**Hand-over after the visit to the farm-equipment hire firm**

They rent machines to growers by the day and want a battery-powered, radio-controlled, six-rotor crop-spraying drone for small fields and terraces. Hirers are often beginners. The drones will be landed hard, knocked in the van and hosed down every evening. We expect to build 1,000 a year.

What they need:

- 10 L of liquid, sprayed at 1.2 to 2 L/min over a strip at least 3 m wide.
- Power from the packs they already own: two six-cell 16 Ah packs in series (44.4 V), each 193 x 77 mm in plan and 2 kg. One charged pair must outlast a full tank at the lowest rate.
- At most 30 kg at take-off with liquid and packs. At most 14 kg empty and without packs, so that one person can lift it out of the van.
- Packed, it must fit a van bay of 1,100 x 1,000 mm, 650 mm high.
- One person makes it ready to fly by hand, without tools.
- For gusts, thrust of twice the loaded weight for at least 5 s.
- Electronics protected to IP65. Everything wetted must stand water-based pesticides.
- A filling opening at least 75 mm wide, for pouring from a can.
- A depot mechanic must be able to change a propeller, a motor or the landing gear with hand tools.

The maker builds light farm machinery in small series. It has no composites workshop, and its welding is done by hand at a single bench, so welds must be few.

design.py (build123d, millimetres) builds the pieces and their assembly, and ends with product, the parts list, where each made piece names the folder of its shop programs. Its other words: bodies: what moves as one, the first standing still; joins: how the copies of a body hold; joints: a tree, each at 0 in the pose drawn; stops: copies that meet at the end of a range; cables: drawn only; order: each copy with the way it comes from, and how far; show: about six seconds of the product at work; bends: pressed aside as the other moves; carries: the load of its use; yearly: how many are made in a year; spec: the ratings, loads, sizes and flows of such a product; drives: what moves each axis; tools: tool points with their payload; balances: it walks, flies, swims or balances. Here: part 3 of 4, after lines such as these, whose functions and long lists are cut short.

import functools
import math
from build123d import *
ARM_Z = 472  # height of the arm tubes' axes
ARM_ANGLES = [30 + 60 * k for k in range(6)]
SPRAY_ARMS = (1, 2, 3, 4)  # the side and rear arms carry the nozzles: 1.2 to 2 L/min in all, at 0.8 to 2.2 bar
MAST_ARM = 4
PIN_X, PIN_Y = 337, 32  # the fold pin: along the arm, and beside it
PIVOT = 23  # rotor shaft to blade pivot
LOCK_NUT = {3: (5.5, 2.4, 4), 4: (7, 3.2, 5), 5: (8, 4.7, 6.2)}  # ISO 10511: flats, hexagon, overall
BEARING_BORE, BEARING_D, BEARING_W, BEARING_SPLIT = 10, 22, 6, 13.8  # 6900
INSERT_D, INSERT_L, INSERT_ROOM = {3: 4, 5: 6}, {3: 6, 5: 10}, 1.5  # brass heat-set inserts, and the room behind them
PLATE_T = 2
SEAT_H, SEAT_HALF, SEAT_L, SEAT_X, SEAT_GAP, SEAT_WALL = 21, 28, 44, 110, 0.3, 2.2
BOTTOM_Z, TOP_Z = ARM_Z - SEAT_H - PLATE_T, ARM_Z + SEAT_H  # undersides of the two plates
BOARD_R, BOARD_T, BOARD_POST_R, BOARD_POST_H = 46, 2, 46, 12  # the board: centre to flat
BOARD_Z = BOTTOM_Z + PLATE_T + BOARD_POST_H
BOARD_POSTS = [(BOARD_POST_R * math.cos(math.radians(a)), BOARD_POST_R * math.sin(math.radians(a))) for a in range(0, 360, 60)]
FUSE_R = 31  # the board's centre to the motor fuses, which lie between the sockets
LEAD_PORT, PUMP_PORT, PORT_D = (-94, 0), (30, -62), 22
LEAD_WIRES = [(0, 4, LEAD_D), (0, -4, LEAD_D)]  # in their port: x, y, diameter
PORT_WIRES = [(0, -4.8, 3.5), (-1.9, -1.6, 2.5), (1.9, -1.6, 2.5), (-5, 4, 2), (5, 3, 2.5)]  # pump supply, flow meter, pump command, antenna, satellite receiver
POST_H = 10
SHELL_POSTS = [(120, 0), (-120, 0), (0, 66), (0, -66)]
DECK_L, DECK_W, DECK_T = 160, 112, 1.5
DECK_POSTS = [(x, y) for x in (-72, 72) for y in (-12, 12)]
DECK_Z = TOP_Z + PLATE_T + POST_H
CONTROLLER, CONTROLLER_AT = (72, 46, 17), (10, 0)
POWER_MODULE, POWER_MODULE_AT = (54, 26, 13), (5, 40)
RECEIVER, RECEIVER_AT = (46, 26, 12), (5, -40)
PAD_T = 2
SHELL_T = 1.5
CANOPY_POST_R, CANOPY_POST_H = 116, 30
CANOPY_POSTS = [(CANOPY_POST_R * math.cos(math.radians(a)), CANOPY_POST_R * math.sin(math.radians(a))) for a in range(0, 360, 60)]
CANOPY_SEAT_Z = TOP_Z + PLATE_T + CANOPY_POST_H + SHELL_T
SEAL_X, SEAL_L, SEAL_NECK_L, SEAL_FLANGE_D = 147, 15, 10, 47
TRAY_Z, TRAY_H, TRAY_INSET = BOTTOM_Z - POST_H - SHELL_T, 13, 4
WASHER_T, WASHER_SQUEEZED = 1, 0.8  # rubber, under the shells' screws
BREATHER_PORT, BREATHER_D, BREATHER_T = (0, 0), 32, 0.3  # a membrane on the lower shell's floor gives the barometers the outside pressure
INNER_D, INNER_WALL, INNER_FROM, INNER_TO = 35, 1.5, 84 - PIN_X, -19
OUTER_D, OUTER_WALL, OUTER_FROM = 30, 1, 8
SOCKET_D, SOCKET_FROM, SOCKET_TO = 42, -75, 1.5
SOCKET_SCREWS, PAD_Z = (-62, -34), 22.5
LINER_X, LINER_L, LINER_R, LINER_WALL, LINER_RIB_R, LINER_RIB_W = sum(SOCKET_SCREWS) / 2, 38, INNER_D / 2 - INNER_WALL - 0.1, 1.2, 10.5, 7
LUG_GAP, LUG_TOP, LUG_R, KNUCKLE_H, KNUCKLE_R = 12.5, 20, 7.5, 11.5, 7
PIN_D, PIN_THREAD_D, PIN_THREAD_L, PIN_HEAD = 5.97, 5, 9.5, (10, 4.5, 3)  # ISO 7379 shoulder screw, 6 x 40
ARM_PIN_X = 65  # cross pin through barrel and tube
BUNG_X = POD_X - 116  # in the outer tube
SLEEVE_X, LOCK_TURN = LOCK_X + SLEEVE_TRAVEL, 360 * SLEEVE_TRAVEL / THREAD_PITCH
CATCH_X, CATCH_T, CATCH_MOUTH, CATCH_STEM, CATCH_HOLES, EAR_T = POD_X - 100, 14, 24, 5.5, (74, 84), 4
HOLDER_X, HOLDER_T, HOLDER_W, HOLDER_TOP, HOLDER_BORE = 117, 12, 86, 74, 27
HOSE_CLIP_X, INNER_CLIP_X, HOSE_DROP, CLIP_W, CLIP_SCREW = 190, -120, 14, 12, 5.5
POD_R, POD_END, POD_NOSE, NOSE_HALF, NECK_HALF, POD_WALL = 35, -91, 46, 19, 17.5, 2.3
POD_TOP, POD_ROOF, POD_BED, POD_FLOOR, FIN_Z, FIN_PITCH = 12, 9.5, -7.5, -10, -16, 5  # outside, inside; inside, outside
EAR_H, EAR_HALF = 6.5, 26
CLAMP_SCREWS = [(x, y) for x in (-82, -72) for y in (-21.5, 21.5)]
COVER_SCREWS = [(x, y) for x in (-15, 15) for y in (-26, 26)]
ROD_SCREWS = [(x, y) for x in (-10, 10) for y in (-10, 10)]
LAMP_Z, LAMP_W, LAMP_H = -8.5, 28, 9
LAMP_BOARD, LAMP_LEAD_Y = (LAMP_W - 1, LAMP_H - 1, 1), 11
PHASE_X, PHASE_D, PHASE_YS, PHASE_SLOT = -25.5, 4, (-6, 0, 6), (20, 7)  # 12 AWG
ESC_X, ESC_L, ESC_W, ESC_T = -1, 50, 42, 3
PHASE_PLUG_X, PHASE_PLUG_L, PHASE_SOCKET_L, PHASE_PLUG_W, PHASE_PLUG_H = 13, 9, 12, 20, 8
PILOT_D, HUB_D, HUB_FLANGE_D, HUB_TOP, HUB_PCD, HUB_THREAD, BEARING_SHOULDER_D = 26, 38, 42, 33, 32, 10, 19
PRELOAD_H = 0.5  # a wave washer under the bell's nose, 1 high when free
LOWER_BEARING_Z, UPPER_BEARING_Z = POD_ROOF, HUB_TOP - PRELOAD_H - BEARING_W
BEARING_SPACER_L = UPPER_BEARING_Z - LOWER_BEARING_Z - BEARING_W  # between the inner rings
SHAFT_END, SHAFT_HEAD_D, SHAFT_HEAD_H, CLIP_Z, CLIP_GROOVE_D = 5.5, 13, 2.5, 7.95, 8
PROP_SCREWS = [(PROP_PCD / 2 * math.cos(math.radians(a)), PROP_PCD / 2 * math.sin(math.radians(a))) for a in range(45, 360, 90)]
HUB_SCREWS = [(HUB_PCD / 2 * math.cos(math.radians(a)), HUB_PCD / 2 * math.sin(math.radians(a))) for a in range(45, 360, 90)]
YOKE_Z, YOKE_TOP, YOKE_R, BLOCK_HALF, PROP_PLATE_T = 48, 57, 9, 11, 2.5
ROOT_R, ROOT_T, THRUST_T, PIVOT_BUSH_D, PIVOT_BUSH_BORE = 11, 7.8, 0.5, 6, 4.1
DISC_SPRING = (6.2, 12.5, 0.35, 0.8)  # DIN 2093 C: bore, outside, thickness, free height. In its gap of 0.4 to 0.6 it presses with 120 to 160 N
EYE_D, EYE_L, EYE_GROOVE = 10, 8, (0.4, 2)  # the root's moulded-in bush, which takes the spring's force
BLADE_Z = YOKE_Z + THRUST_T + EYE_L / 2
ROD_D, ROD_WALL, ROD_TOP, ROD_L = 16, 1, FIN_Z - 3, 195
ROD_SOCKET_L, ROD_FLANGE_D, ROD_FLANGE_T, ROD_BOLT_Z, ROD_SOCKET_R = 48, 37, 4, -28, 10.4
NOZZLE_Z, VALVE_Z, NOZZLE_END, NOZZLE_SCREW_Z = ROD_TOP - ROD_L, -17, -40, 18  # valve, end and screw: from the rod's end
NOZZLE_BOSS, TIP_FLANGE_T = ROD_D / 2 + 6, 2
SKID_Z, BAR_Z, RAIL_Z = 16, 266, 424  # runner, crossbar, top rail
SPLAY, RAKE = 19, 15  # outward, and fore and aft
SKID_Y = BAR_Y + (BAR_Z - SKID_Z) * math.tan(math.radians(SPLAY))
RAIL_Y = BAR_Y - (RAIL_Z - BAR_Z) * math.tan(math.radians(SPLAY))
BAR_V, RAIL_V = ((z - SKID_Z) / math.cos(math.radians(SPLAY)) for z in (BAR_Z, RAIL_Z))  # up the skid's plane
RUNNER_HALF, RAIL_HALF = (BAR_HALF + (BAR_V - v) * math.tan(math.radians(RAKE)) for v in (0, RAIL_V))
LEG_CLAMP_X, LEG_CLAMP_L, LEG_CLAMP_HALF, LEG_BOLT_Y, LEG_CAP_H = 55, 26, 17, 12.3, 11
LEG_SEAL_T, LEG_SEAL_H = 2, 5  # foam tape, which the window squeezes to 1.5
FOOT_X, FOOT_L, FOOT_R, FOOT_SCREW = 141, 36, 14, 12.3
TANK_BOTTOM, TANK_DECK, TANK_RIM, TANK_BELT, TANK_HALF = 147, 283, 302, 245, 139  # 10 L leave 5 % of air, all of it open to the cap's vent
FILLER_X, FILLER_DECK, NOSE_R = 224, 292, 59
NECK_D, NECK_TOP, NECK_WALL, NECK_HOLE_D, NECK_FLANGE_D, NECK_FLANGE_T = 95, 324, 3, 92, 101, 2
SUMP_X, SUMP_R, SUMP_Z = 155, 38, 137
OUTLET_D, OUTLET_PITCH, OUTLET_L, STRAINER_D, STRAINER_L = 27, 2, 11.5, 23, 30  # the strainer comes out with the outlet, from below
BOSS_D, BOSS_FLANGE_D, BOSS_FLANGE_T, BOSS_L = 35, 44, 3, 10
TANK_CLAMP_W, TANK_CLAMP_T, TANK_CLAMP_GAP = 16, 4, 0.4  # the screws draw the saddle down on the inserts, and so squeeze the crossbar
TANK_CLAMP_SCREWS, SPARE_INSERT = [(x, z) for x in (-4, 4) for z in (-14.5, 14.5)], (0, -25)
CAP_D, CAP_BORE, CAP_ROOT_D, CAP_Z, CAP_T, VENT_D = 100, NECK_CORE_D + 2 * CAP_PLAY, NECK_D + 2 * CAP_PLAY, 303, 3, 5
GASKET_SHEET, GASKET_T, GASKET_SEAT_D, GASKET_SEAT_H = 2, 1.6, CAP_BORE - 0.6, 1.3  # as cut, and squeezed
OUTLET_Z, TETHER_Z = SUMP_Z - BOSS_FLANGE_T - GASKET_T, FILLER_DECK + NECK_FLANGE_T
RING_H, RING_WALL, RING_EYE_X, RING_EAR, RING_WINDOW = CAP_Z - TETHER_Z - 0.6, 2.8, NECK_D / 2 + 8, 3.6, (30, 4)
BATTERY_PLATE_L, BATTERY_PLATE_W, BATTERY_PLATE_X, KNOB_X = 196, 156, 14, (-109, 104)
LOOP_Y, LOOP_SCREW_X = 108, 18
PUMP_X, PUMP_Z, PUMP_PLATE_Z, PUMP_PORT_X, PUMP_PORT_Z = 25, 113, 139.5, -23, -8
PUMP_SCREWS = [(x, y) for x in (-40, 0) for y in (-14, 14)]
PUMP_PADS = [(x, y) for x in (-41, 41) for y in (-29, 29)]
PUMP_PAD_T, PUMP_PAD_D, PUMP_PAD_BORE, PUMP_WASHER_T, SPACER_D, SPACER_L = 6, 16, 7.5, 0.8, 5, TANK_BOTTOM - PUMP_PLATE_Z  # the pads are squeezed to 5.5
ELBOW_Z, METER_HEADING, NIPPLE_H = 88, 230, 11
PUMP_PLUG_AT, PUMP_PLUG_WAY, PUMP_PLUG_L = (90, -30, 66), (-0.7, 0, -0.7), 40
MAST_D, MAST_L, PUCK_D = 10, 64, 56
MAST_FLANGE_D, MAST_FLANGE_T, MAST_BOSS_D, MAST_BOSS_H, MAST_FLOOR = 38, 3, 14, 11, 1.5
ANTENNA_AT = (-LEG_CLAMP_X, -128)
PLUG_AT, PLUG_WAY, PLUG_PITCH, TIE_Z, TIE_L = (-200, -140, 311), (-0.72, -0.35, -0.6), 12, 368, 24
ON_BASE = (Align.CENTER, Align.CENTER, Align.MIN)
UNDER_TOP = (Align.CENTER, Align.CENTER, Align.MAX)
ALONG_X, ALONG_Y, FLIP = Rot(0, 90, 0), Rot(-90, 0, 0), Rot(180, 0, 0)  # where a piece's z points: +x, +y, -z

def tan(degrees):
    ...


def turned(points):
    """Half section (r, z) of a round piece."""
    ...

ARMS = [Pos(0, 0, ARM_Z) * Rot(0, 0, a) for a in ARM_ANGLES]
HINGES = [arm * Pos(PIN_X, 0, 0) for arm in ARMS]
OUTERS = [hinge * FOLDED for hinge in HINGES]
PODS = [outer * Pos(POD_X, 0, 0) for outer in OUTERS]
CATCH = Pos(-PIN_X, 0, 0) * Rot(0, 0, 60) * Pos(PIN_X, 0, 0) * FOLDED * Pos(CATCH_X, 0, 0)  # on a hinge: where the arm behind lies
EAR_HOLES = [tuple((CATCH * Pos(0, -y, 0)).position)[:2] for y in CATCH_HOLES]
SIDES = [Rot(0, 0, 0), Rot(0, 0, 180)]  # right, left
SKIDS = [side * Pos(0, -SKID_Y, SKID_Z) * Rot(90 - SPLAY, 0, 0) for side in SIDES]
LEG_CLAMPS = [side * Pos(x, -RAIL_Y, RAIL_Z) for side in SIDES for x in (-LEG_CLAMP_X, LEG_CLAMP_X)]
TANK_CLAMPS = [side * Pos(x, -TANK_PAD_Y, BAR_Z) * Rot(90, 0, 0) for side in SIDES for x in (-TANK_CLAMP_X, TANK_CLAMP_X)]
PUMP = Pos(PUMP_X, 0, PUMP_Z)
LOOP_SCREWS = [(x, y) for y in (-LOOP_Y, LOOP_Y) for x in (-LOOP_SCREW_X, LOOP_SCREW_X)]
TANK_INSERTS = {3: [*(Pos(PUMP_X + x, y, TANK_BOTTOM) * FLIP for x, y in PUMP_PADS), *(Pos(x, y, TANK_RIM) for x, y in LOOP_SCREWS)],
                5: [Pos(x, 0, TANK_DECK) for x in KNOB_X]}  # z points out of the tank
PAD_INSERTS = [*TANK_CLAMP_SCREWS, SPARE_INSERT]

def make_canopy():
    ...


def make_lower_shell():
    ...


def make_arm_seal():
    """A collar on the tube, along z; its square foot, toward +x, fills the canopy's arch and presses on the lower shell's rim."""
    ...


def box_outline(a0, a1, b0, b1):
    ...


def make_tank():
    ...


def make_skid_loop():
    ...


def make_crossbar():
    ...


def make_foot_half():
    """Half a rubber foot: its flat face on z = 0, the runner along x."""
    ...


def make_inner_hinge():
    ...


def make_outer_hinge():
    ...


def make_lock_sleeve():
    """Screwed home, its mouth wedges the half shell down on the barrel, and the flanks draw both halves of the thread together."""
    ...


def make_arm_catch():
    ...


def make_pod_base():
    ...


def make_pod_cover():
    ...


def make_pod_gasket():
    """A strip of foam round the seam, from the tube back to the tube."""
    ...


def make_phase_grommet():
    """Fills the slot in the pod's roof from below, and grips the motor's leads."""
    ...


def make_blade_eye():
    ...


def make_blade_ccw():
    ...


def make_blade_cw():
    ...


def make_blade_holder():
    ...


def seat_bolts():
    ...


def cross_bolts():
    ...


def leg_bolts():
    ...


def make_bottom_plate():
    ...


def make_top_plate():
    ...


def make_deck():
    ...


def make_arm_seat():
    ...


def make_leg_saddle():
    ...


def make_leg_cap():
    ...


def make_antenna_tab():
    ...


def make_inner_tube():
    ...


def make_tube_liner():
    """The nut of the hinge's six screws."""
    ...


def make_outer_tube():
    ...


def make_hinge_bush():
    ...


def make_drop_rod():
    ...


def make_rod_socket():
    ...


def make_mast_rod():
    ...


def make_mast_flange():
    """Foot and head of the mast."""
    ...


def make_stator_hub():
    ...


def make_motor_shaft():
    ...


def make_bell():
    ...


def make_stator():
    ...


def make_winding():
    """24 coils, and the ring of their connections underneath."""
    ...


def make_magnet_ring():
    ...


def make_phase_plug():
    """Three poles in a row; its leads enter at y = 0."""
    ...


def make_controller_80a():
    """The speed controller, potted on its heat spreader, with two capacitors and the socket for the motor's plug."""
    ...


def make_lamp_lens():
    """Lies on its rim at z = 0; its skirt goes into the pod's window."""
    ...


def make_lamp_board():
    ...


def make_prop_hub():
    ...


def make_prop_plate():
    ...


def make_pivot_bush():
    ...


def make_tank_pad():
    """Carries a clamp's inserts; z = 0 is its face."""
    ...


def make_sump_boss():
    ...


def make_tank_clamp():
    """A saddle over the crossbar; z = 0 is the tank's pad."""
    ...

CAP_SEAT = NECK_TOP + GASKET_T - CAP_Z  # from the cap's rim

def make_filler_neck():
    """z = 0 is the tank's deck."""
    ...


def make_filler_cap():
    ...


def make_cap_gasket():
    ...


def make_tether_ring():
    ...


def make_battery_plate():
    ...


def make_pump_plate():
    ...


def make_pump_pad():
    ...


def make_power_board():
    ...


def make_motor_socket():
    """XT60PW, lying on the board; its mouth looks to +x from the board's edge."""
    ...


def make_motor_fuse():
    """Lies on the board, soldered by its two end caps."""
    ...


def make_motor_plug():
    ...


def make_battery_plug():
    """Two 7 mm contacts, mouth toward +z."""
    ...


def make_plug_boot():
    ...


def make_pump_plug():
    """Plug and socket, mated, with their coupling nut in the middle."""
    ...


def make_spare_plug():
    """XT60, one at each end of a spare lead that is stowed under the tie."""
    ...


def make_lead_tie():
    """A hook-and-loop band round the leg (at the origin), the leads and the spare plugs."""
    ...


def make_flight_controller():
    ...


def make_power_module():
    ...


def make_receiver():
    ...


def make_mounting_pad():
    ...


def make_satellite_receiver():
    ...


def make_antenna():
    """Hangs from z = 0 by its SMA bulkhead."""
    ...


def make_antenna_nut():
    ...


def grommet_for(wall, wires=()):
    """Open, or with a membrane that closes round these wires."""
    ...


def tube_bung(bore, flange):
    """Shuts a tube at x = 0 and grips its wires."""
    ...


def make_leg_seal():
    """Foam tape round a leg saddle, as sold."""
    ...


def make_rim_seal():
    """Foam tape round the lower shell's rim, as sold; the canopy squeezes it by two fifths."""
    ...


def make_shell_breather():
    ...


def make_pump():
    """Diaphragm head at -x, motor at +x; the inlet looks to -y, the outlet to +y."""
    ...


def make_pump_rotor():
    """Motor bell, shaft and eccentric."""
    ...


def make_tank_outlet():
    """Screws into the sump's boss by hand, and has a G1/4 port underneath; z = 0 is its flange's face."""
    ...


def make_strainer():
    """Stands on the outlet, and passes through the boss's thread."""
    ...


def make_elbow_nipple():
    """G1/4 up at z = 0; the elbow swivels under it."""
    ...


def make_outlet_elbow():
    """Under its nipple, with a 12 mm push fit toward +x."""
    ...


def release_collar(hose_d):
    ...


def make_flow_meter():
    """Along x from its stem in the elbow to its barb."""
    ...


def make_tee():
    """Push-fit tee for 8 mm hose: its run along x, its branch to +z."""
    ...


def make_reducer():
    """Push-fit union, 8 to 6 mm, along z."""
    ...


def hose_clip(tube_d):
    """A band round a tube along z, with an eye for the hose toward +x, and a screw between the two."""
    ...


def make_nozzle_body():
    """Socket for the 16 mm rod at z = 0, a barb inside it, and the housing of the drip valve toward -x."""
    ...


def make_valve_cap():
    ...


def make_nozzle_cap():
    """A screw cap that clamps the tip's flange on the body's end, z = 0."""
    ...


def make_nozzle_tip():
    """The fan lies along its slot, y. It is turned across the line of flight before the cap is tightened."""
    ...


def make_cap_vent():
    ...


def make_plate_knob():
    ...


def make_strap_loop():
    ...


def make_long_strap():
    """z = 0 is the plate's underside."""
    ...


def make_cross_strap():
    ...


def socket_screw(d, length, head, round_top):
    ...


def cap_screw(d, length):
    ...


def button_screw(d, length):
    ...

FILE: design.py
@functools.cache
def lock_nut(d):
    flats, hexagon, height = LOCK_NUT[d]
    with BuildPart() as nut:
        with BuildSketch():
            RegularPolygon(flats / 2, 6, major_radius=False)
        extrude(amount=hexagon)
        Cylinder(flats * 0.46, height, align=ON_BASE)
        Cylinder(d / 2, height, align=ON_BASE, mode=Mode.SUBTRACT)
    return nut.part


@functools.cache
def ring(bore, outside, height):
    with BuildPart() as part:
        revolve(turned(box_outline(bore / 2, outside / 2, 0, height)), Axis.Z)
    return part.part


@functools.cache
def hex_post(height):
    with BuildPart() as post:
        with BuildSketch():
            RegularPolygon(2.75, 6, major_radius=False)
            Circle(1.5, mode=Mode.SUBTRACT)
        extrude(amount=height)
    return post.part


@functools.cache
def tank_insert(d):
    with BuildPart() as insert:
        revolve(turned(box_outline(d / 2, INSERT_D[d] / 2, -INSERT_L[d], 0)), Axis.Z)
    return insert.part


def make_hinge_pin():
    """Its ground shoulder runs through both lugs, and takes the nut's pull."""
    with BuildPart() as pin:
        add(socket_screw(PIN_THREAD_D, 2 * LUG_TOP + PIN_THREAD_L, PIN_HEAD, False))
        Cylinder(PIN_D / 2, 2 * LUG_TOP, align=UNDER_TOP)
    return pin.part


def make_disc_spring():
    """Drawn free."""
    bore, outside, thick, high = DISC_SPRING
    with BuildPart() as spring:
        revolve(turned([(bore / 2, 0), (outside / 2, high - thick), (outside / 2, high), (bore / 2, thick)]), Axis.Z)
    return spring.part


def make_shaft_clip():
    with BuildPart() as clip:
        with BuildSketch():
            Circle(8)
            Circle(CLIP_GROOVE_D / 2, mode=Mode.SUBTRACT)
            Polygon((0, 3.3), (0, -3.3), (9, -3.6), (9, 3.6), align=None, mode=Mode.SUBTRACT)
        extrude(amount=1)
    return clip.part


def make_arm_pin():
    with BuildPart() as pin:
        Cylinder(1.5, 36, align=ON_BASE)
        chamfer(pin.edges().filter_by(GeomType.CIRCLE), 0.3)
    return pin.part


# ======== Where the copies stand
def up(z):
    return Pos(0, 0, z)


def spots(points, z):
    return [Pos(x, y, z) for x, y in points]


SIX = range(len(ARMS))
SPRAY_PODS = [PODS[k] for k in SPRAY_ARMS]
PIN_AT = Pos(0, -PIN_Y, 0)
PIVOTS = [Pos(0, y, 0) for y in (PIVOT, -PIVOT)]
LENS_X = POD_NOSE - (-LAMP_Z - LAMP_H / 2 - 1.5) * tan(2)
LAMP = Pos(LENS_X, 0, LAMP_Z) * Rot(0, 90, 0) * Rot(0, 0, 90)
FEET = [side * Pos(x, -SKID_Y, SKID_Z) * Rot(90, 0, 0) for side in SIDES for x in (-FOOT_X, FOOT_X)]  # z points outward
MAST = HINGES[MAST_ARM] * Pos(LINER_X, 0, PAD_Z)
MAST_HEAD = MAST * up(MAST_L + 2 * MAST_FLOOR) * Rot(0, 0, 90)
MAST_SCREWS = [Pos(x - LINER_X, 0, MAST_FLANGE_T) for x in SOCKET_SCREWS]
CAP = Pos(FILLER_X, 0, CAP_Z)
RING_EYE = Pos(FILLER_X + RING_EYE_X, 0, TETHER_Z + RING_H / 2) * Rot(90, 0, 0)
OUTLET = Pos(SUMP_X, 0, OUTLET_Z)
ELBOW_AT = OUTLET * up(-7) * Rot(0, 0, METER_HEADING)
METER = Pos(SUMP_X, 0, ELBOW_Z) * Rot(0, 0, METER_HEADING)
PUMP_PLUG = Location(Plane(PUMP_PLUG_AT, z_dir=PUMP_PLUG_WAY))
PHASE_PLUG = Pos(PHASE_PLUG_X, 0, POD_BED + ESC_T)
NOZZLE_ENDS = [pod * up(NOZZLE_Z + NOZZLE_END - 6) for pod in SPRAY_PODS]
INNER_CLIPS = [HINGES[k] * Pos(INNER_CLIP_X, 0, 0) * ALONG_X for k in SPRAY_ARMS]
OUTER_CLIPS = [OUTERS[k] * Pos(HOSE_CLIP_X, 0, 0) * ALONG_X for k in SPRAY_ARMS]
UNIONS = [pod * Pos(-60, 0, -52) * Rot(0, 118, 0) for pod in SPRAY_PODS]
MAIN_TEE = Pos(-168, 0, 284) * Rot(0, 0, 90) * FLIP
SIDE_TEES = [Pos(-166, y, 290) * Rot(0, 0, 90) for y in (72, -72)]
TEE_MOUTHS = [Pos(17, 0, 0) * ALONG_X, Pos(-17, 0, 0) * Rot(0, -90, 0), up(17)]
TIE_V = (TIE_Z - SKID_Z) / math.cos(math.radians(SPLAY))
TIE = SKIDS[0] * Pos(-RUNNER_HALF + TIE_V * tan(RAKE), TIE_V, 0) * Rot(0, 0, -RAKE) * ALONG_Y
PLUG = Location(Plane(PLUG_AT, x_dir=Vector(PLUG_WAY).cross(Vector(0, 1, 0)), z_dir=PLUG_WAY))
SPARE_PLUGS = [TIE * Pos(4 - TIE_L, 0, 0) * Rot(0, 0, 90) * end * up(6) for end in (Pos(), FLIP)]
TAB_Z = RAIL_Z - LEG_CAP_H - DECK_T
UNITS = [CONTROLLER_AT, POWER_MODULE_AT, RECEIVER_AT]
UNIT_Z = DECK_Z + DECK_T + PAD_T

if __name__ == "__main__":
    seat, saddle, leg_cap, inner_tube, inner_hinge = make_arm_seat(), make_leg_saddle(), make_leg_cap(), make_inner_tube(), make_inner_hinge()
    outer_tube, outer_hinge, sleeve, catch, seal, bush = make_outer_tube(), make_outer_hinge(), make_lock_sleeve(), make_arm_catch(), make_arm_seal(), make_hinge_bush()
    pod_base, pod_cover, esc, lens, lamp_board = make_pod_base(), make_pod_cover(), make_controller_80a(), make_lamp_lens(), make_lamp_board()
    stator_hub, stator, winding, magnets, bell, shaft = make_stator_hub(), make_stator(), make_winding(), make_magnet_ring(), make_bell(), make_motor_shaft()
    shaft_clip, arm_pin, prop_hub, prop_plate, pivot_bush = make_shaft_clip(), make_arm_pin(), make_prop_hub(), make_prop_plate(), make_pivot_bush()
    blade_cw, blade_ccw, holder, rod_socket, rod = make_blade_cw(), make_blade_ccw(), make_blade_holder(), make_rod_socket(), make_drop_rod()
    nozzle, valve_cap, nozzle_cap, union, tee = make_nozzle_body(), make_valve_cap(), make_nozzle_cap(), make_reducer(), make_tee()
    skid, crossbar, foot, tank_clamp, strap_loop = make_skid_loop(), make_crossbar(), make_foot_half(), make_tank_clamp(), make_strap_loop()
    socket, plug, spare, pad, leg_seal = make_motor_socket(), make_motor_plug(), make_spare_plug(), make_mounting_pad(), make_leg_seal()
    flange, pump_pad, knob, inner_clip, outer_clip = make_mast_flange(), make_pump_pad(), make_plate_knob(), hose_clip(INNER_D), hose_clip(OUTER_D)
    collar_6, collar_8, plate_grommet = release_collar(6), release_collar(8), grommet_for(PLATE_T)
    liner, bung, outer_bung, hinge_pin = make_tube_liner(), tube_bung(INNER_D - 2 * INNER_WALL, INNER_D), tube_bung(OUTER_D - 2 * OUTER_WALL, OUTER_D - 3), make_hinge_pin()
    pod_gasket, phase_grommet, phase_plug, blade_bush, tank_pad, nozzle_tip = make_pod_gasket(), make_phase_grommet(), make_phase_plug(), make_blade_eye(), make_tank_pad(), make_nozzle_tip()
    disc_spring, fuse = make_disc_spring(), make_motor_fuse()
    bearings = [pod * up(z) for pod in PODS for z in (LOWER_BEARING_Z, UPPER_BEARING_Z)]
    assembly = Compound(children=[
        # Centre frame
        up(BOTTOM_Z) * make_bottom_plate(),  # Bottom plate-1
        up(TOP_Z) * make_top_plate(),  # Top plate-1
        *[arm * Pos(SEAT_X, 0, 0) * half * seat for arm in ARMS for half in (FLIP, Pos())],  # Arm seat
        *[at * cap_screw(4, 55) for at in spots(seat_bolts(), TOP_Z + PLATE_T)],  # Seat bolt
        *[at * FLIP * lock_nut(4) for at in spots(seat_bolts(), BOTTOM_Z)],  # Seat nut
        *[at * cap_screw(3, 55) for at in spots(cross_bolts(), TOP_Z + PLATE_T)],  # Cross bolt
        *[at * FLIP * lock_nut(3) for at in spots(cross_bolts(), BOTTOM_Z)],  # Cross nut
        *[at * saddle for at in LEG_CLAMPS],  # Leg saddle
        *[at * FLIP * leg_cap for at in LEG_CLAMPS],  # Leg cap
        *[at * cap_screw(4, 10) for at in spots(leg_bolts(), BOTTOM_Z + PLATE_T)],  # Saddle screw
        *[at * Pos(0, y, -LEG_CAP_H - DECK_T * (i == 0)) * FLIP * cap_screw(4, 20) for i, at in enumerate(LEG_CLAMPS) for y in (-LEG_BOLT_Y, LEG_BOLT_Y)],  # Leg screw
        *[at * up(-LEG_CAP_H - DECK_T * (i == 0)) * FLIP * cap_screw(4, 25) for i, at in enumerate(LEG_CLAMPS)],  # Rail screw
        # Shells
        Pos() * make_canopy(),  # Canopy-1
        *[at * hex_post(CANOPY_POST_H) for at in spots(CANOPY_POSTS, TOP_Z + PLATE_T)],  # Canopy post
        *[at * button_screw(3, 8) for at in spots(CANOPY_POSTS, CANOPY_SEAT_Z + WASHER_SQUEEZED)],  # Canopy screw
        Pos() * make_rim_seal(),  # Rim seal-1
        Pos() * make_lower_shell(),  # Lower shell-1
        *[at * hex_post(POST_H) for at in spots(SHELL_POSTS, BOTTOM_Z - POST_H)],  # Shell post
        *[at * ring(3, 7, WASHER_T) for at in spots(SHELL_POSTS, TRAY_Z - 0.9) + spots(CANOPY_POSTS, CANOPY_SEAT_Z - 0.1)],  # Shell washer
        *[at * FLIP * button_screw(3, 6) for at in spots(SHELL_POSTS, TRAY_Z - WASHER_SQUEEZED)],  # Shell screw
        *[at * button_screw(3, 6) for at in spots(SHELL_POSTS, BOTTOM_Z + PLATE_T)],  # Shell post screw
        *[at * FLIP * button_screw(3, 6) for at in spots(CANOPY_POSTS + DECK_POSTS, TOP_Z)],  # Top post screw
        Pos(*PUMP_PORT, TRAY_Z) * grommet_for(SHELL_T, PORT_WIRES),  # Shell grommet-1
        Pos(*LEAD_PORT, TRAY_Z) * grommet_for(SHELL_T, LEAD_WIRES),  # Lead grommet-1
        Pos(*BREATHER_PORT, TRAY_Z + SHELL_T) * make_shell_breather(),  # Shell breather-1
        *[at * up(TRAY_Z + SHELL_T - LEG_SEAL_H - RAIL_Z) * leg_seal for at in LEG_CLAMPS],  # Leg seal
        *[at * plate_grommet for at in spots([LEAD_PORT, PUMP_PORT], BOTTOM_Z)],  # Plate grommet
        # Electronics
        up(BOARD_Z) * make_power_board(),  # Power board-1
        *[at * hex_post(BOARD_POST_H) for at in spots(BOARD_POSTS, BOTTOM_Z + PLATE_T)],  # Board post
        *[at * FLIP * button_screw(3, 6) for at in spots(BOARD_POSTS, BOTTOM_Z)],  # Board post screw
        *[at * button_screw(3, 6) for at in spots(BOARD_POSTS, BOARD_Z + BOARD_T)],  # Board screw
        *[arm * Pos(BOARD_R, 0, BOARD_Z + BOARD_T - ARM_Z) * socket for arm in ARMS],  # Motor socket
        *[arm * Pos(BOARD_R, 0, BOARD_Z + BOARD_T - ARM_Z) * plug for arm in ARMS],  # Motor plug
        *[arm * Rot(0, 0, 30) * Pos(FUSE_R, 0, BOARD_Z + BOARD_T - ARM_Z) * fuse for arm in ARMS],  # Motor fuse
        up(DECK_Z) * make_deck(),  # Deck-1
        *[at * hex_post(POST_H) for at in spots(DECK_POSTS, TOP_Z + PLATE_T)],  # Deck post
        *[at * button_screw(3, 6) for at in spots(DECK_POSTS, DECK_Z + DECK_T)],  # Deck screw
        *[at * pad for at in spots(UNITS, DECK_Z + DECK_T)],  # Mounting pad
        Pos(*CONTROLLER_AT, UNIT_Z) * make_flight_controller(),  # Flight controller-1
        Pos(*POWER_MODULE_AT, UNIT_Z) * make_power_module(),  # Power module-1
        Pos(*RECEIVER_AT, UNIT_Z) * make_receiver(),  # Radio receiver-1
        *[at * flange for at in (MAST, MAST_HEAD * FLIP)],  # Mast flange
        MAST * up(MAST_FLOOR) * make_mast_rod(),  # Mast rod-1
        MAST_HEAD * make_satellite_receiver(),  # Satellite receiver-1
        *[MAST * at * button_screw(3, 14) for at in MAST_SCREWS],  # Mast screw
        *[MAST_HEAD * FLIP * at * button_screw(3, 8) for at in MAST_SCREWS],  # Receiver screw
        Pos(-LEG_CLAMP_X, -RAIL_Y, TAB_Z) * make_antenna_tab(),  # Antenna tab-1
        Pos(*ANTENNA_AT, TAB_Z) * make_antenna(),  # Antenna-1

        Pos(*ANTENNA_AT, TAB_Z + DECK_T) * make_antenna_nut(),  # Antenna nut-1
        PLUG * make_battery_plug(),  # Battery plug-1
        PLUG * make_plug_boot(),  # Plug boot-1
        *[at * spare for at in SPARE_PLUGS],  # Spare plug
        TIE * make_lead_tie(),  # Lead tie-1
        # Inner arms
        *[at * inner_tube for at in HINGES],  # Inner tube
        *[at * Pos(LINER_X, 0, 0) * liner for at in HINGES],  # Tube liner
        *[at * Pos(INNER_FROM, 0, 0) * bung for at in HINGES],  # Tube bung
        *[at * inner_hinge for at in HINGES],  # Inner hinge
        *[arm * Pos(SEAL_X, 0, 0) * ALONG_X * seal for arm in ARMS],  # Arm seal
        *[at * Pos(x, 0, PAD_Z) * button_screw(3, 12) for k, at in enumerate(HINGES) if k != MAST_ARM for x in SOCKET_SCREWS],  # Socket top screw
        *[at * Location((x, way * SOCKET_D / 2, 0), (-way * 90, 0, 0)) * button_screw(3, 10) for at in HINGES for way in (1, -1) for x in SOCKET_SCREWS],  # Socket side screw
        *[at * CATCH * Rot(0, 0, 90) * Rot(90, 0, 0) * catch for at in HINGES],  # Arm catch
        *[at * Pos(x, y, CATCH_STEM) * button_screw(3, 16) for at in HINGES for x, y in EAR_HOLES],  # Catch screw
        *[at * Pos(x, y, -CATCH_STEM) * FLIP * lock_nut(3) for at in HINGES for x, y in EAR_HOLES],  # Catch nut
        *[at * PIN_AT * up(-LUG_TOP) * FLIP * hinge_pin for at in HINGES],  # Hinge pin
        *[at * PIN_AT * up(LUG_TOP) * ring(5.3, 10, 1) for at in HINGES],  # Hinge washer
        *[at * PIN_AT * up(LUG_TOP + 1) * lock_nut(5) for at in HINGES],  # Hinge nut
        # Outer arms
        *[at * outer_hinge for at in OUTERS],  # Outer hinge
        *[at * PIN_AT * end * up(KNUCKLE_H) * bush for at in OUTERS for end in (Pos(), FLIP)],  # Hinge bush
        *[at * outer_tube for at in OUTERS],  # Outer tube
        *[at * Pos(BUNG_X, 0, 0) * outer_bung for at in OUTERS],  # Outer bung
        *[at * Pos(ARM_PIN_X, 0, -18) * arm_pin for at in OUTERS],  # Arm pin
        *[at * Pos(SLEEVE_X, 0, 0) * ALONG_X * Rot(0, 0, LOCK_TURN) * sleeve for at in OUTERS],  # Lock sleeve
        *[at * Pos(HOLDER_X, 0, 0) * Location(Plane.YZ) * holder for at in OUTERS],  # Blade holder
        # Pods
        *[pod * pod_base for pod in PODS],  # Pod base
        *[pod * pod_cover for pod in PODS],  # Pod cover
        *[pod * pod_gasket for pod in PODS],  # Pod gasket
        *[pod * Pos(PHASE_X, 0, POD_ROOF) * phase_grommet for pod in PODS],  # Phase grommet
        *[pod * at * cap_screw(3, 12) for pod in PODS for at in spots(CLAMP_SCREWS, EAR_H)],  # Clamp screw
        *[pod * at * FLIP * cap_screw(3, 16) for pod in PODS for at in spots(COVER_SCREWS, POD_FLOOR)],  # Cover screw
        *[pod * Pos(ESC_X, 0, POD_BED) * esc for pod in PODS],  # Speed controller
        *[pod * PHASE_PLUG * phase_plug for pod in PODS],  # Phase plug
        *[pod * LAMP * lens for pod in PODS],  # Lamp lens
        *[pod * LAMP * up(-3 - LAMP_BOARD[2]) * lamp_board for pod in PODS],  # Lamp board
        # Motors
        *[pod * stator_hub for pod in PODS],  # Stator hub
        *[pod * at * FLIP * cap_screw(3, 10) for pod in PODS for at in spots(HUB_SCREWS, POD_ROOF)],  # Motor screw
        *[pod * stator for pod in PODS],  # Stator
        *[pod * winding for pod in PODS],  # Winding
        *[at * ring(BEARING_SPLIT, BEARING_D, BEARING_W) for at in bearings],  # Bearing outer ring
        *[at * ring(BEARING_BORE, BEARING_SPLIT, BEARING_W) for at in bearings],  # Bearing inner ring
        *[pod * shaft for pod in PODS],  # Motor shaft
        *[pod * up(LOWER_BEARING_Z + BEARING_W) * ring(10.1, 13, BEARING_SPACER_L) for pod in PODS],  # Bearing spacer
        *[pod * up(HUB_TOP - PRELOAD_H) * ring(10.2, 13, PRELOAD_H) for pod in PODS],  # Preload washer
        *[pod * up(LOWER_BEARING_Z - 0.5) * ring(10.1, 13, 0.5) for pod in PODS],  # Shaft shim
        *[pod * up(CLIP_Z) * shaft_clip for pod in PODS],  # Shaft clip
        *[pod * bell for pod in PODS],  # Bell
        *[pod * magnets for pod in PODS],  # Magnet ring
        # Propellers
        *[pod * prop_hub for pod in PODS],  # Propeller hub
        *[pod * up(YOKE_TOP) * prop_plate for pod in PODS],  # Propeller plate
        *[pod * at * button_screw(3, 25) for pod in PODS for at in spots(PROP_SCREWS, YOKE_TOP + PROP_PLATE_T)],  # Propeller screw
        *[pod * at * up(YOKE_TOP + PROP_PLATE_T) * cap_screw(4, 20) for pod in PODS for at in PIVOTS],  # Pivot bolt
        *[pod * at * up(YOKE_Z) * pivot_bush for pod in PODS for at in PIVOTS],  # Pivot bush
        *[pod * at * up(YOKE_Z) * ring(6.1, 14, THRUST_T) for pod in PODS for at in PIVOTS],  # Thrust washer
        *[pod * at * up(BLADE_Z + EYE_L / 2) * disc_spring for pod in PODS for at in PIVOTS],  # Friction washer
        *[pod * at * up(BLADE_Z) * blade_bush for pod in PODS for at in PIVOTS],  # Blade eye
        *[pod * at * up(BLADE_Z) * Rot(0, 0, 180) * blade_cw for pod in PODS[0::2] for at in PIVOTS],  # Blade CW
        *[pod * at * up(BLADE_Z) * Rot(0, 0, 180) * blade_ccw for pod in PODS[1::2] for at in PIVOTS],  # Blade CCW
        # Nozzles and plumbing
        *[pod * up(FIN_Z) * rod_socket for pod in SPRAY_PODS],  # Rod socket
        *[pod * at * FLIP * button_screw(3, 10) for pod in SPRAY_PODS for at in spots(ROD_SCREWS, FIN_Z - ROD_FLANGE_T)],  # Rod socket screw
        *[pod * rod for pod in SPRAY_PODS],  # Drop rod
        *[pod * Pos(0, ROD_SOCKET_R, ROD_BOLT_Z) * ALONG_Y * button_screw(3, 30) for pod in SPRAY_PODS],  # Rod bolt
        *[pod * Pos(0, -ROD_SOCKET_R, ROD_BOLT_Z) * Rot(90, 0, 0) * lock_nut(3) for pod in SPRAY_PODS],  # Rod nut
        *[pod * up(NOZZLE_Z) * nozzle for pod in SPRAY_PODS],  # Nozzle body
        *[pod * Pos(0, -NOZZLE_BOSS, NOZZLE_Z + NOZZLE_SCREW_Z) * Rot(90, 0, 0) * button_screw(3, 8) for pod in SPRAY_PODS],  # Nozzle screw
        *[pod * Pos(-13, 0, NOZZLE_Z + VALVE_Z) * Rot(0, -90, 0) * valve_cap for pod in SPRAY_PODS],  # Drip valve cap
        *[at * Rot(0, 0, -ARM_ANGLES[k]) * nozzle_tip for at, k in zip(NOZZLE_ENDS, SPRAY_ARMS)],  # Nozzle tip
        *[at * nozzle_cap for at in NOZZLE_ENDS],  # Nozzle cap
        *[at * inner_clip for at in INNER_CLIPS],  # Inner hose clip
        *[at * outer_clip for at in OUTER_CLIPS],  # Outer hose clip
        *[at * Pos(d / 2 + CLIP_SCREW, CLIP_W / 2, 0) * ALONG_Y * button_screw(3, 10) for clips, d in ((OUTER_CLIPS, OUTER_D), (INNER_CLIPS, INNER_D)) for at in clips],  # Clip screw
        *[at * union for at in UNIONS],  # Hose union
        *[at * up(-13) * FLIP * collar_8 for at in UNIONS],  # Union inlet collar
        *[at * up(13) * collar_6 for at in UNIONS],  # Union outlet collar
        *[at * tee for at in (MAIN_TEE, *SIDE_TEES)],  # Hose tee
        *[at * mouth * collar_8 for at in (MAIN_TEE, *SIDE_TEES) for mouth in TEE_MOUTHS],  # Tee collar
        # Skids
        *[at * skid for at in SKIDS],  # Skid loop
        *[at * Pos(0, BAR_V, 0) * crossbar for at in SKIDS],  # Crossbar
        *[at * half * foot for at in FEET for half in (Pos(), FLIP)],  # Foot half
        *[at * Pos(0, y, 3.5) * button_screw(3, 12) for at in FEET for y in (-FOOT_SCREW, FOOT_SCREW)],  # Foot screw
        *[at * Pos(0, y, -3.5) * FLIP * lock_nut(3) for at in FEET for y in (-FOOT_SCREW, FOOT_SCREW)],  # Foot nut
        # Tank
        Pos() * make_tank(),  # Tank-1
        Pos(FILLER_X, 0, FILLER_DECK) * make_filler_neck(),  # Filler neck-1
        Pos(SUMP_X, 0, SUMP_Z) * make_sump_boss(),  # Sump boss-1
        *[at * tank_pad for at in TANK_CLAMPS],  # Tank pad
        *[at * tank_insert(3) for at in [*(clamp * at for clamp in TANK_CLAMPS for at in spots(PAD_INSERTS, 0)), *TANK_INSERTS[3]]],  # Tank insert M3
        *[at * tank_insert(5) for at in TANK_INSERTS[5]],  # Tank insert M5
        *[at * tank_clamp for at in TANK_CLAMPS],  # Tank clamp
        *[clamp * at * button_screw(3, 10) for clamp in TANK_CLAMPS for at in spots(TANK_CLAMP_SCREWS, TANK_CLAMP_GAP + TANK_CLAMP_T)],  # Tank clamp screw
        CAP * make_filler_cap(),  # Filler cap-1
        Pos(FILLER_X, 0, NECK_TOP - 0.2) * make_cap_gasket(),  # Cap gasket-1
        CAP * up(CAP_SEAT + CAP_T) * make_cap_vent(),  # Cap vent-1
        Pos(FILLER_X, 0, TETHER_Z) * make_tether_ring(),  # Tether ring-1
        RING_EYE * up(RING_EAR) * button_screw(3, 12),  # Tether screw-1
        RING_EYE * FLIP * up(RING_EAR) * lock_nut(3),  # Tether nut-1
        up(TANK_DECK) * make_battery_plate(),  # Battery plate-1
        *[Pos(x, 0, TANK_DECK + PLATE_T) * knob for x in KNOB_X],  # Plate knob
        *[Pos(0, y, TANK_RIM) * strap_loop for y in (-LOOP_Y, LOOP_Y)],  # Strap loop
        *[at * button_screw(3, 8) for at in spots(LOOP_SCREWS, TANK_RIM + 2)],  # Loop screw
        up(TANK_DECK) * make_long_strap(),  # Long strap-1
        up(TANK_DECK) * make_cross_strap(),  # Cross strap-1
        OUTLET * make_tank_outlet(),  # Tank outlet-1
        OUTLET * up(-0.2) * ring(OUTLET_D, 38, GASKET_SHEET),  # Outlet gasket-1
        OUTLET * up(OUTLET_L) * make_strainer(),  # Strainer-1
        ELBOW_AT * make_elbow_nipple(),  # Elbow nipple-1
        ELBOW_AT * make_outlet_elbow(),  # Outlet elbow-1
        METER * Pos(16, 0, 0) * ALONG_X * release_collar(12),  # Elbow collar-1
        METER * make_flow_meter(),  # Flow meter-1
        PUMP * make_pump(),  # Pump-1
        *[at * ring(12, 13.2, 6) for at in (METER * Pos(69, 0, 0) * ALONG_X, PUMP * Pos(PUMP_PORT_X, -35, PUMP_PORT_Z) * ALONG_Y)],  # Suction hose clamp
        PUMP * Pos(PUMP_PORT_X, 29, PUMP_PORT_Z) * ALONG_Y * ring(8, 9.2, 6),  # Delivery hose clamp-1
        PUMP * make_pump_rotor(),  # Pump rotor-1
        PUMP_PLUG * make_pump_plug(),  # Pump plug-1
        Pos(PUMP_X, 0, PUMP_PLATE_Z) * make_pump_plate(),  # Pump plate-1
        *[Pos(PUMP_X, 0, 0) * at * button_screw(3, 8) for at in spots(PUMP_SCREWS, PUMP_PLATE_Z + PLATE_T)],  # Pump screw
        *[Pos(PUMP_X, 0, 0) * at * pump_pad for at in spots(PUMP_PADS, PUMP_PLATE_Z + PLATE_T - 0.25)],  # Pump pad
        *[Pos(PUMP_X, 0, 0) * at * ring(3.2, SPACER_D, SPACER_L) for at in spots(PUMP_PADS, PUMP_PLATE_Z)],  # Pump spacer
        *[Pos(PUMP_X, 0, 0) * at * FLIP * ring(3.2, 9, PUMP_WASHER_T) for at in spots(PUMP_PADS, PUMP_PLATE_Z)],  # Pump washer
        *[Pos(PUMP_X, 0, 0) * at * FLIP * button_screw(3, 14) for at in spots(PUMP_PADS, PUMP_PLATE_Z - PUMP_WASHER_T)],  # Pump plate screw
    ])


# ======== The product
def at(place, x=0, y=0, z=0):
    """A point given on a placed link."""
    return [round(v, 3) for v in (place * Pos(x, y, z)).position]


def way(place, x=0, y=0, z=0):
    """A direction given on a placed link."""
    return [round(v, 5) for v in (place * Pos(x, y, z)).position - place.position]


def of(name, k=0, each=1):
    """The copies of a piece that belong to the k-th arm, skid or clamp."""
    return [f"{name}-{k * each + i + 1}" for i in range(each)]


def one(name, k=0):
    return f"{name}-{k + 1}"


def blades(k):
    return of("Blade CCW" if k % 2 else "Blade CW", k // 2, 2)


def made(name, material, finish, **more):
    return {name: {"folder": name.lower().replace(" ", "_"), "material": material, "finish": finish, **more}}


def bought(name, what, finish=None, material=None, grams=None, **more):
    given = {"finish": finish, "material": material, "grams": grams}
    return {name: {"bought": what, **{key: v for key, v in given.items() if v}, **more}}


def thread(male, d, pitch, start, end):
    return {"male": male, "d": d, "pitch": pitch, "from": list(start), "to": list(end)}


def clip(name, tube_d):
    ends = [(tube_d / 2 + CLIP_SCREW, y, 0) for y in (CLIP_W / 2, -CLIP_W / 2)]
    return bought(name, f"hose clip for a {tube_d} mm tube and an 8 mm hose", BLACK, "PA6", 2, threads=[thread(False, 3, 0.5, *ends)])


def post(name, height):
    return bought(name, f"hexagon spacer M3 x {height}, tapped through", ANODISED, "aluminium 6061-T6", round(height * 0.055, 1), threads=[thread(False, 3, 0.5, (0, 0, height), (0, 0, 0))])


BLACK, ANODISED, PAINTED, WHITE = "#1b1c1f plastic", "#1d1e22 anodised", "#1d1e22 paint", "#eef0f0 plastic"
CARBON = "#26282b anodised"
RED, BLUE, SKID_PAINT, RUBBER = "#d80f1c plastic", "#1c48b8 plastic", "#14201f paint", "black rubber"
MOTOR = "frameless outer-rotor motor 6215, 180 rpm/V, 50 V 2400 W"
PUMP_UNIT = "brushless motor 48 V 60 W with diaphragm pump head and controller, 5 L/min, 3.5 bar"
NOZZLE = "flat-fan spray nozzle 110-015 with drip valve, for a 16 mm rod"
TEE, UNION, ELBOW = "push-fit tee 8 mm", "push-fit union 8 to 6 mm", "push-fit elbow G1/4 to 12 mm"
BATTERY_PLUG = "anti-spark plug with 7 mm contacts and boot, 150 A, 280 A for 30 s"
OUTLET_UNIT = f"tank outlet M{OUTLET_D} x {OUTLET_PITCH} with a 50 mesh strainer and a G1/4 port"
# Stainless A2-70; every screw that has no lock nut goes in with medium threadlocker.
SCREWS = {"ISO4762 M4x55": ["Seat bolt"], "ISO4762 M3x55": ["Cross bolt"], "ISO4762 M4x10": ["Saddle screw"], "ISO4762 M4x20": ["Leg screw", "Pivot bolt"], "ISO4762 M4x25": ["Rail screw"],
          "ISO4762 M3x12": ["Clamp screw"], "ISO4762 M3x16": ["Cover screw"], "ISO4762 M3x10": ["Motor screw"],
          "ISO7380 M3x6": ["Shell screw", "Shell post screw", "Top post screw", "Board post screw", "Board screw", "Deck screw"],
          "ISO7380 M3x8": ["Canopy screw", "Receiver screw", "Pump screw", "Nozzle screw", "Loop screw"], "ISO7380 M3x10": ["Rod socket screw", "Socket side screw", "Tank clamp screw", "Clip screw"],
          "ISO7380 M3x12": ["Foot screw", "Tether screw", "Socket top screw"], "ISO7380 M3x14": ["Mast screw", "Pump plate screw"],
          "ISO7380 M3x16": ["Catch screw"], "ISO7380 M3x25": ["Propeller screw"], "ISO7380 M3x30": ["Rod bolt"],
          "ISO10511 M3": ["Cross nut", "Catch nut", "Rod nut", "Foot nut", "Tether nut"], "ISO10511 M4": ["Seat nut"], "ISO7040 M5": ["Hinge nut"], "ISO7089 M5": ["Hinge washer"],
          "ISO2338 3x36": ["Arm pin"], "DIN6799 8": ["Shaft clip"]}

pieces = {
    **made("Canopy", "ABS", RED), **made("Lower shell", "ABS", RED), **made("Arm seal", "rubber EPDM", RUBBER),
    **made("Bottom plate", "aluminium 7075-T6", CARBON), **made("Top plate", "aluminium 7075-T6", CARBON), **made("Deck", "aluminium 7075-T6", CARBON),
    **made("Arm seat", "aluminium 6063-T6", ANODISED), **made("Leg saddle", "aluminium 6063-T6", ANODISED), **made("Leg cap", "aluminium 6063-T6", ANODISED),
    **made("Antenna tab", "aluminium 7075-T6", ANODISED), **made("Power board", "FR4", "#14532d plastic"), **made("Lamp board", "FR4", WHITE),
    **made("Mast rod", "aluminium 7075-T6", CARBON), **made("Mast flange", "aluminium 6061-T6", ANODISED),
    **made("Tube liner", "aluminium 6063-T6", "aluminium"), **made("Inner tube", "aluminium 7075-T6", CARBON), **made("Outer tube", "aluminium 7075-T6", CARBON),
    **made("Inner hinge", "PA6-GF30", BLACK), **made("Outer hinge", "PA6-GF30", BLACK), **made("Lock sleeve", "PA6-GF30", BLACK),
    **made("Hinge bush", "brass C360", "brass"), **made("Blade holder", "foam", "#232326 rubber"),  # firm closed-cell EVA, 45 Shore C, 1.5 MPa
    **made("Arm catch", "TPU", BLACK),  # a hard grade, Shore 64 D, which lets go at about 30 N, three times the arm's weight
    **made("Pod base", "aluminium A380", PAINTED), **made("Pod cover", "aluminium A380", PAINTED), **made("Lamp lens", "PC", "clear"),
    **made("Pod gasket", "foam", RUBBER), **made("Phase grommet", "rubber EPDM", RUBBER),
    **made("Stator hub", "aluminium 6061-T6", "aluminium"), **made("Motor shaft", "stainless steel 420", "stainless steel"), **made("Bell", "aluminium 6061-T6", ANODISED),
    **made("Propeller hub", "aluminium 7075-T6", ANODISED), **made("Propeller plate", "aluminium 7075-T6", ANODISED), **made("Pivot bush", "stainless steel 303", "stainless steel"),
    **made("Blade eye", "brass C360", "brass"), **made("Blade CW", "PA6-GF30", "#2c2d30 plastic"), **made("Blade CCW", "PA6-GF30", "#2c2d30 plastic"),
    **made("Rod socket", "PA6-GF30", BLACK), **made("Drop rod", "aluminium 7075-T6", CARBON),
    **made("Skid loop", "aluminium 6061-T6", SKID_PAINT), **made("Crossbar", "aluminium 6061-T6", SKID_PAINT), **made("Foot half", "rubber EPDM", RUBBER),
    **made("Tank", "HDPE", WHITE), **made("Filler neck", "HDPE", WHITE), **made("Tank pad", "HDPE", WHITE),
    **made("Sump boss", "HDPE", WHITE, threads=[thread(False, OUTLET_D, OUTLET_PITCH, (0, 0, -BOSS_FLANGE_T), (0, 0, BOSS_L - BOSS_FLANGE_T))]),
    **made("Filler cap", "PP", BLACK), **made("Cap gasket", "rubber EPDM", RUBBER), **made("Tether ring", "PP", BLACK), **made("Tank clamp", "PA6-GF30", BLACK),
    **made("Battery plate", "aluminium 5052-H32", ANODISED), **made("Pump plate", "aluminium 5052-H32", ANODISED), **made("Pump pad", "rubber EPDM", RUBBER),
    **{name: {"bought": size, "finish": "stainless steel"} for size, names in SCREWS.items() for name in names},
    **post("Canopy post", CANOPY_POST_H), **post("Shell post", POST_H), **post("Deck post", POST_H), **post("Board post", BOARD_POST_H),
    **bought("Shell washer", "rubber sealing washer 3 x 7 x 1", RUBBER, "rubber EPDM", 0.05), **bought("Rim seal", "self-adhesive closed-cell foam tape 5 x 4", RUBBER, "foam", 2),
    **bought("Leg seal", "self-adhesive closed-cell foam tape 5 x 2", RUBBER, "foam", 0.2),
    **bought("Tube bung", "split rubber cable bung for a 32 mm bore", RUBBER, "rubber EPDM", 6), **bought("Outer bung", "split rubber cable bung for a 28 mm bore", RUBBER, "rubber EPDM", 4),
    **bought("Hinge pin", "shoulder screw ISO 7379, 6 x 40, M5", "stainless steel", "stainless steel 420", 12, threads=[thread(True, PIN_THREAD_D, 0.8, (0, 0, -2 * LUG_TOP), (0, 0, -2 * LUG_TOP - PIN_THREAD_L))]),
    **bought("Thrust washer", "PTFE shim 6 x 14 x 0.5", WHITE, "PTFE", 0.1), **bought("Shaft shim", "shim ring 10 x 13 x 0.5", "stainless steel", "stainless steel 304", 0.2),
    **bought("Friction washer", "disc spring DIN 2093 C 12.5 x 6.2 x 0.35, 140 N at 0.5 mm", "stainless steel", "stainless spring steel 301", 0.25, flexible=True),
    **bought("Pump washer", "large washer ISO 7093, 3.2 x 9 x 0.8", "stainless steel", "stainless steel 304", 0.35),
    **bought("Preload washer", "wave washer 10 x 13 for bearings, 20 N at 0.5 mm", "stainless steel", "stainless spring steel 301", 0.1),
    **bought("Bearing spacer", f"spacer sleeve 10.1 x 13 x {BEARING_SPACER_L:g}", "aluminium", "aluminium 6061-T6", 1.6),
    **bought("Bearing outer ring", "BEARING 6900"), **bought("Bearing inner ring", "BEARING 6900"),
    **bought("Stator", MOTOR, "#4d6b55 paint", "electrical steel M270-35A", 112), **bought("Winding", MOTOR, "copper", "copper", 62), **bought("Magnet ring", MOTOR, PAINTED, "mild steel S235", 64),
    **bought("Speed controller", "potted sensorless speed controller 50 V 80 A, with current telemetry and a 12 V lamp output, stops without a pulse", "#17351f plastic", "FR4", 42),
    **bought("Phase plug", "sealed three-pole motor plug, 60 A, 90 A for 30 s", "#f0b21e plastic", "PA6", 6), **bought("Pump plug", "waterproof four-pole in-line plug and socket, 5 A", BLACK, "PA6", 6),
    **bought("Motor fuse", "solder-in board fuse 80 A, 60 V DC", WHITE, "FR4", 1), **bought("Motor socket", "XT60PW-F board socket, 60 A", "#f0b21e plastic", "PA6", 4), **bought("Motor plug", "XT60 plug, 60 A", "#f0b21e plastic", "PA6", 4),
    **bought("Battery plug", BATTERY_PLUG, "#f0b21e plastic", "PA6", 22), **bought("Plug boot", BATTERY_PLUG, BLACK, "PA6", 3), **bought("Spare plug", "XT60 plug, 60 A, on its lead", "#f0c95e plastic", "PA6", 4),
    **bought("Lead tie", "hook-and-loop tie 20 mm", "black fabric", "fabric", 3),
    **bought("Shell grommet", "membrane grommet for a 22 mm hole in 1.5 mm, pierced for five leads", RUBBER, "rubber EPDM", 1.9),
    **bought("Lead grommet", "membrane grommet for a 22 mm hole in 1.5 mm, pierced for two leads", RUBBER, "rubber EPDM", 1.8), **bought("Plate grommet", "rubber grommet for a 22 mm hole in 2 mm", RUBBER, "rubber EPDM", 1.6),
    **bought("Shell breather", "self-adhesive water-repellent vent membrane 32 x 0.3 for a 22 mm hole, IP65, 20 L/min at 10 mbar", BLACK, "PET", 0.2),
    **bought("Flight controller", "sprayer flight controller 5 V 5 W, three inertial units, two barometers", "#3a3d42 paint", "aluminium 6061-T6", 87),
    **bought("Power module", "power module 50 V to 5 V 3 A, with fuse, voltage sensor and latching cut-off input", "#3a3d42 paint", "aluminium 6061-T6", 41),
    **bought("Radio receiver", "2.4 GHz control and data receiver 5 V 1 W, with a switched output for the radio's stop switch", BLACK, "ABS", 20), **bought("Mounting pad", "double-sided foam pad 40 x 22 x 2", "#55575a rubber", "foam", 0.4),
    **bought("Satellite receiver", "satellite receiver with compass 5 V 0.5 W", WHITE, "ABS", 42, threads=[thread(False, 3, 0.5, (*tuple(s.position)[:2], 0), (*tuple(s.position)[:2], 7)) for s in MAST_SCREWS]),
    **bought("Antenna", "2.4 GHz rod antenna with SMA bulkhead", BLACK, "ABS", 10, threads=[thread(True, 6.35, 0.706, (0, 0, 10), (0, 0, 0))]),
    **bought("Antenna nut", "SMA nut 1/4-36", "brass", "brass C360", 0.5, threads=[thread(False, 6.35, 0.706, (0, 0, 0), (0, 0, 2))]),
    **bought("Nozzle body", NOZZLE, BLACK, "acetal (POM)", 20, threads=[thread(True, 21, 1.5, (-24, 0, VALVE_Z), (-13, 0, VALVE_Z)), thread(True, 19, 1.5, (0, 0, NOZZLE_END - 6), (0, 0, NOZZLE_END + 5)),
                                                                        thread(False, 3, 0.5, (0, -NOZZLE_BOSS, NOZZLE_SCREW_Z), (0, -ROD_D / 2, NOZZLE_SCREW_Z))]),
    **bought("Drip valve cap", NOZZLE, BLACK, "acetal (POM)", 9, threads=[thread(False, 21, 1.5, (0, 0, 0), (0, 0, 11))]),
    **bought("Nozzle cap", NOZZLE, "#0f9468 plastic", "acetal (POM)", 6, threads=[thread(False, 19, 1.5, (0, 0, 9), (0, 0, -0.3))]), **bought("Nozzle tip", NOZZLE, "#0f9468 plastic", "acetal (POM)", 1),
    **clip("Inner hose clip", INNER_D), **clip("Outer hose clip", OUTER_D),
    **bought("Hose union", UNION, BLACK, "PBT-GF30", 5), **bought("Union inlet collar", UNION, BLUE, "acetal (POM)", 0.5), **bought("Union outlet collar", UNION, BLUE, "acetal (POM)", 0.4),
    **bought("Hose tee", TEE, BLACK, "PBT-GF30", 9), **bought("Tee collar", TEE, BLUE, "acetal (POM)", 0.5),
    **bought("Outlet elbow", ELBOW, BLACK, "PBT-GF30", 10), **bought("Elbow collar", ELBOW, BLUE, "acetal (POM)", 1),
    **bought("Elbow nipple", ELBOW, "brass", "brass C360", 14, threads=[thread(True, 13.16, 1.337, (0, 0, 0), (0, 0, 8))]),
    **bought("Tank outlet", OUTLET_UNIT, BLACK, "PP", 10, threads=[thread(True, OUTLET_D, OUTLET_PITCH, (0, 0, 0), (0, 0, OUTLET_L)), thread(False, 13.16, 1.337, (0, 0, -7), (0, 0, 3))]),
    **bought("Strainer", OUTLET_UNIT, WHITE, "PP", 3),
    **bought("Outlet gasket", "flat gasket 27 x 38 x 2", RUBBER, "rubber EPDM", 1.4), **bought("Flow meter", "turbine flow meter 5 V, 0.3 to 6 L/min", WHITE, "acetal (POM)", 32),
    **bought("Pump", PUMP_UNIT, BLACK, "PA6-GF30", 320, threads=[thread(False, 3, 0.5, (x, y, PUMP_PLATE_Z - PUMP_Z), (x, y, PUMP_PLATE_Z - PUMP_Z - 8)) for x, y in PUMP_SCREWS]),
    **bought("Suction hose clamp", "ear clamp for 12 mm hose", "stainless steel", "stainless steel 304", 1), **bought("Delivery hose clamp", "ear clamp for 8 mm hose", "stainless steel", "stainless steel 304", 0.7),
    **bought("Pump rotor", PUMP_UNIT, "steel", "mild steel S235", 70),
    **{name: piece for d, length in INSERT_L.items() for name, piece in bought(f"Tank insert M{d}", f"INSERT M{d}x{length}").items()},
    **bought("Pump spacer", "round spacer 3.2 x 5 x 7.5", "stainless steel", "stainless steel 304", 0.7),
    **bought("Plate knob", "star knob M5 x 10", BLACK, "PA6", 5, threads=[thread(True, 5, 0.8, (0, 0, 0), (0, 0, -INSERT_L[5]))]),
    **bought("Cap vent", "snap-in breather valve for a 5 mm hole", BLACK, "PP", 3), **bought("Strap loop", "footman loop for 25 mm webbing, with slotted feet", "blackened steel", "stainless steel 304", 6),
    **bought("Long strap", "hook-and-loop battery strap 25 mm", "black fabric", "fabric", 10), **bought("Cross strap", "hook-and-loop battery strap 25 mm, short", "black fabric", "fabric", 8),
}


def all_six(joint, value):
    return {joint.format(k + 1): value for k in SIX}


bodies, joints, joins, stops, drives, bends = {"frame": []}, [], [], [], [], []
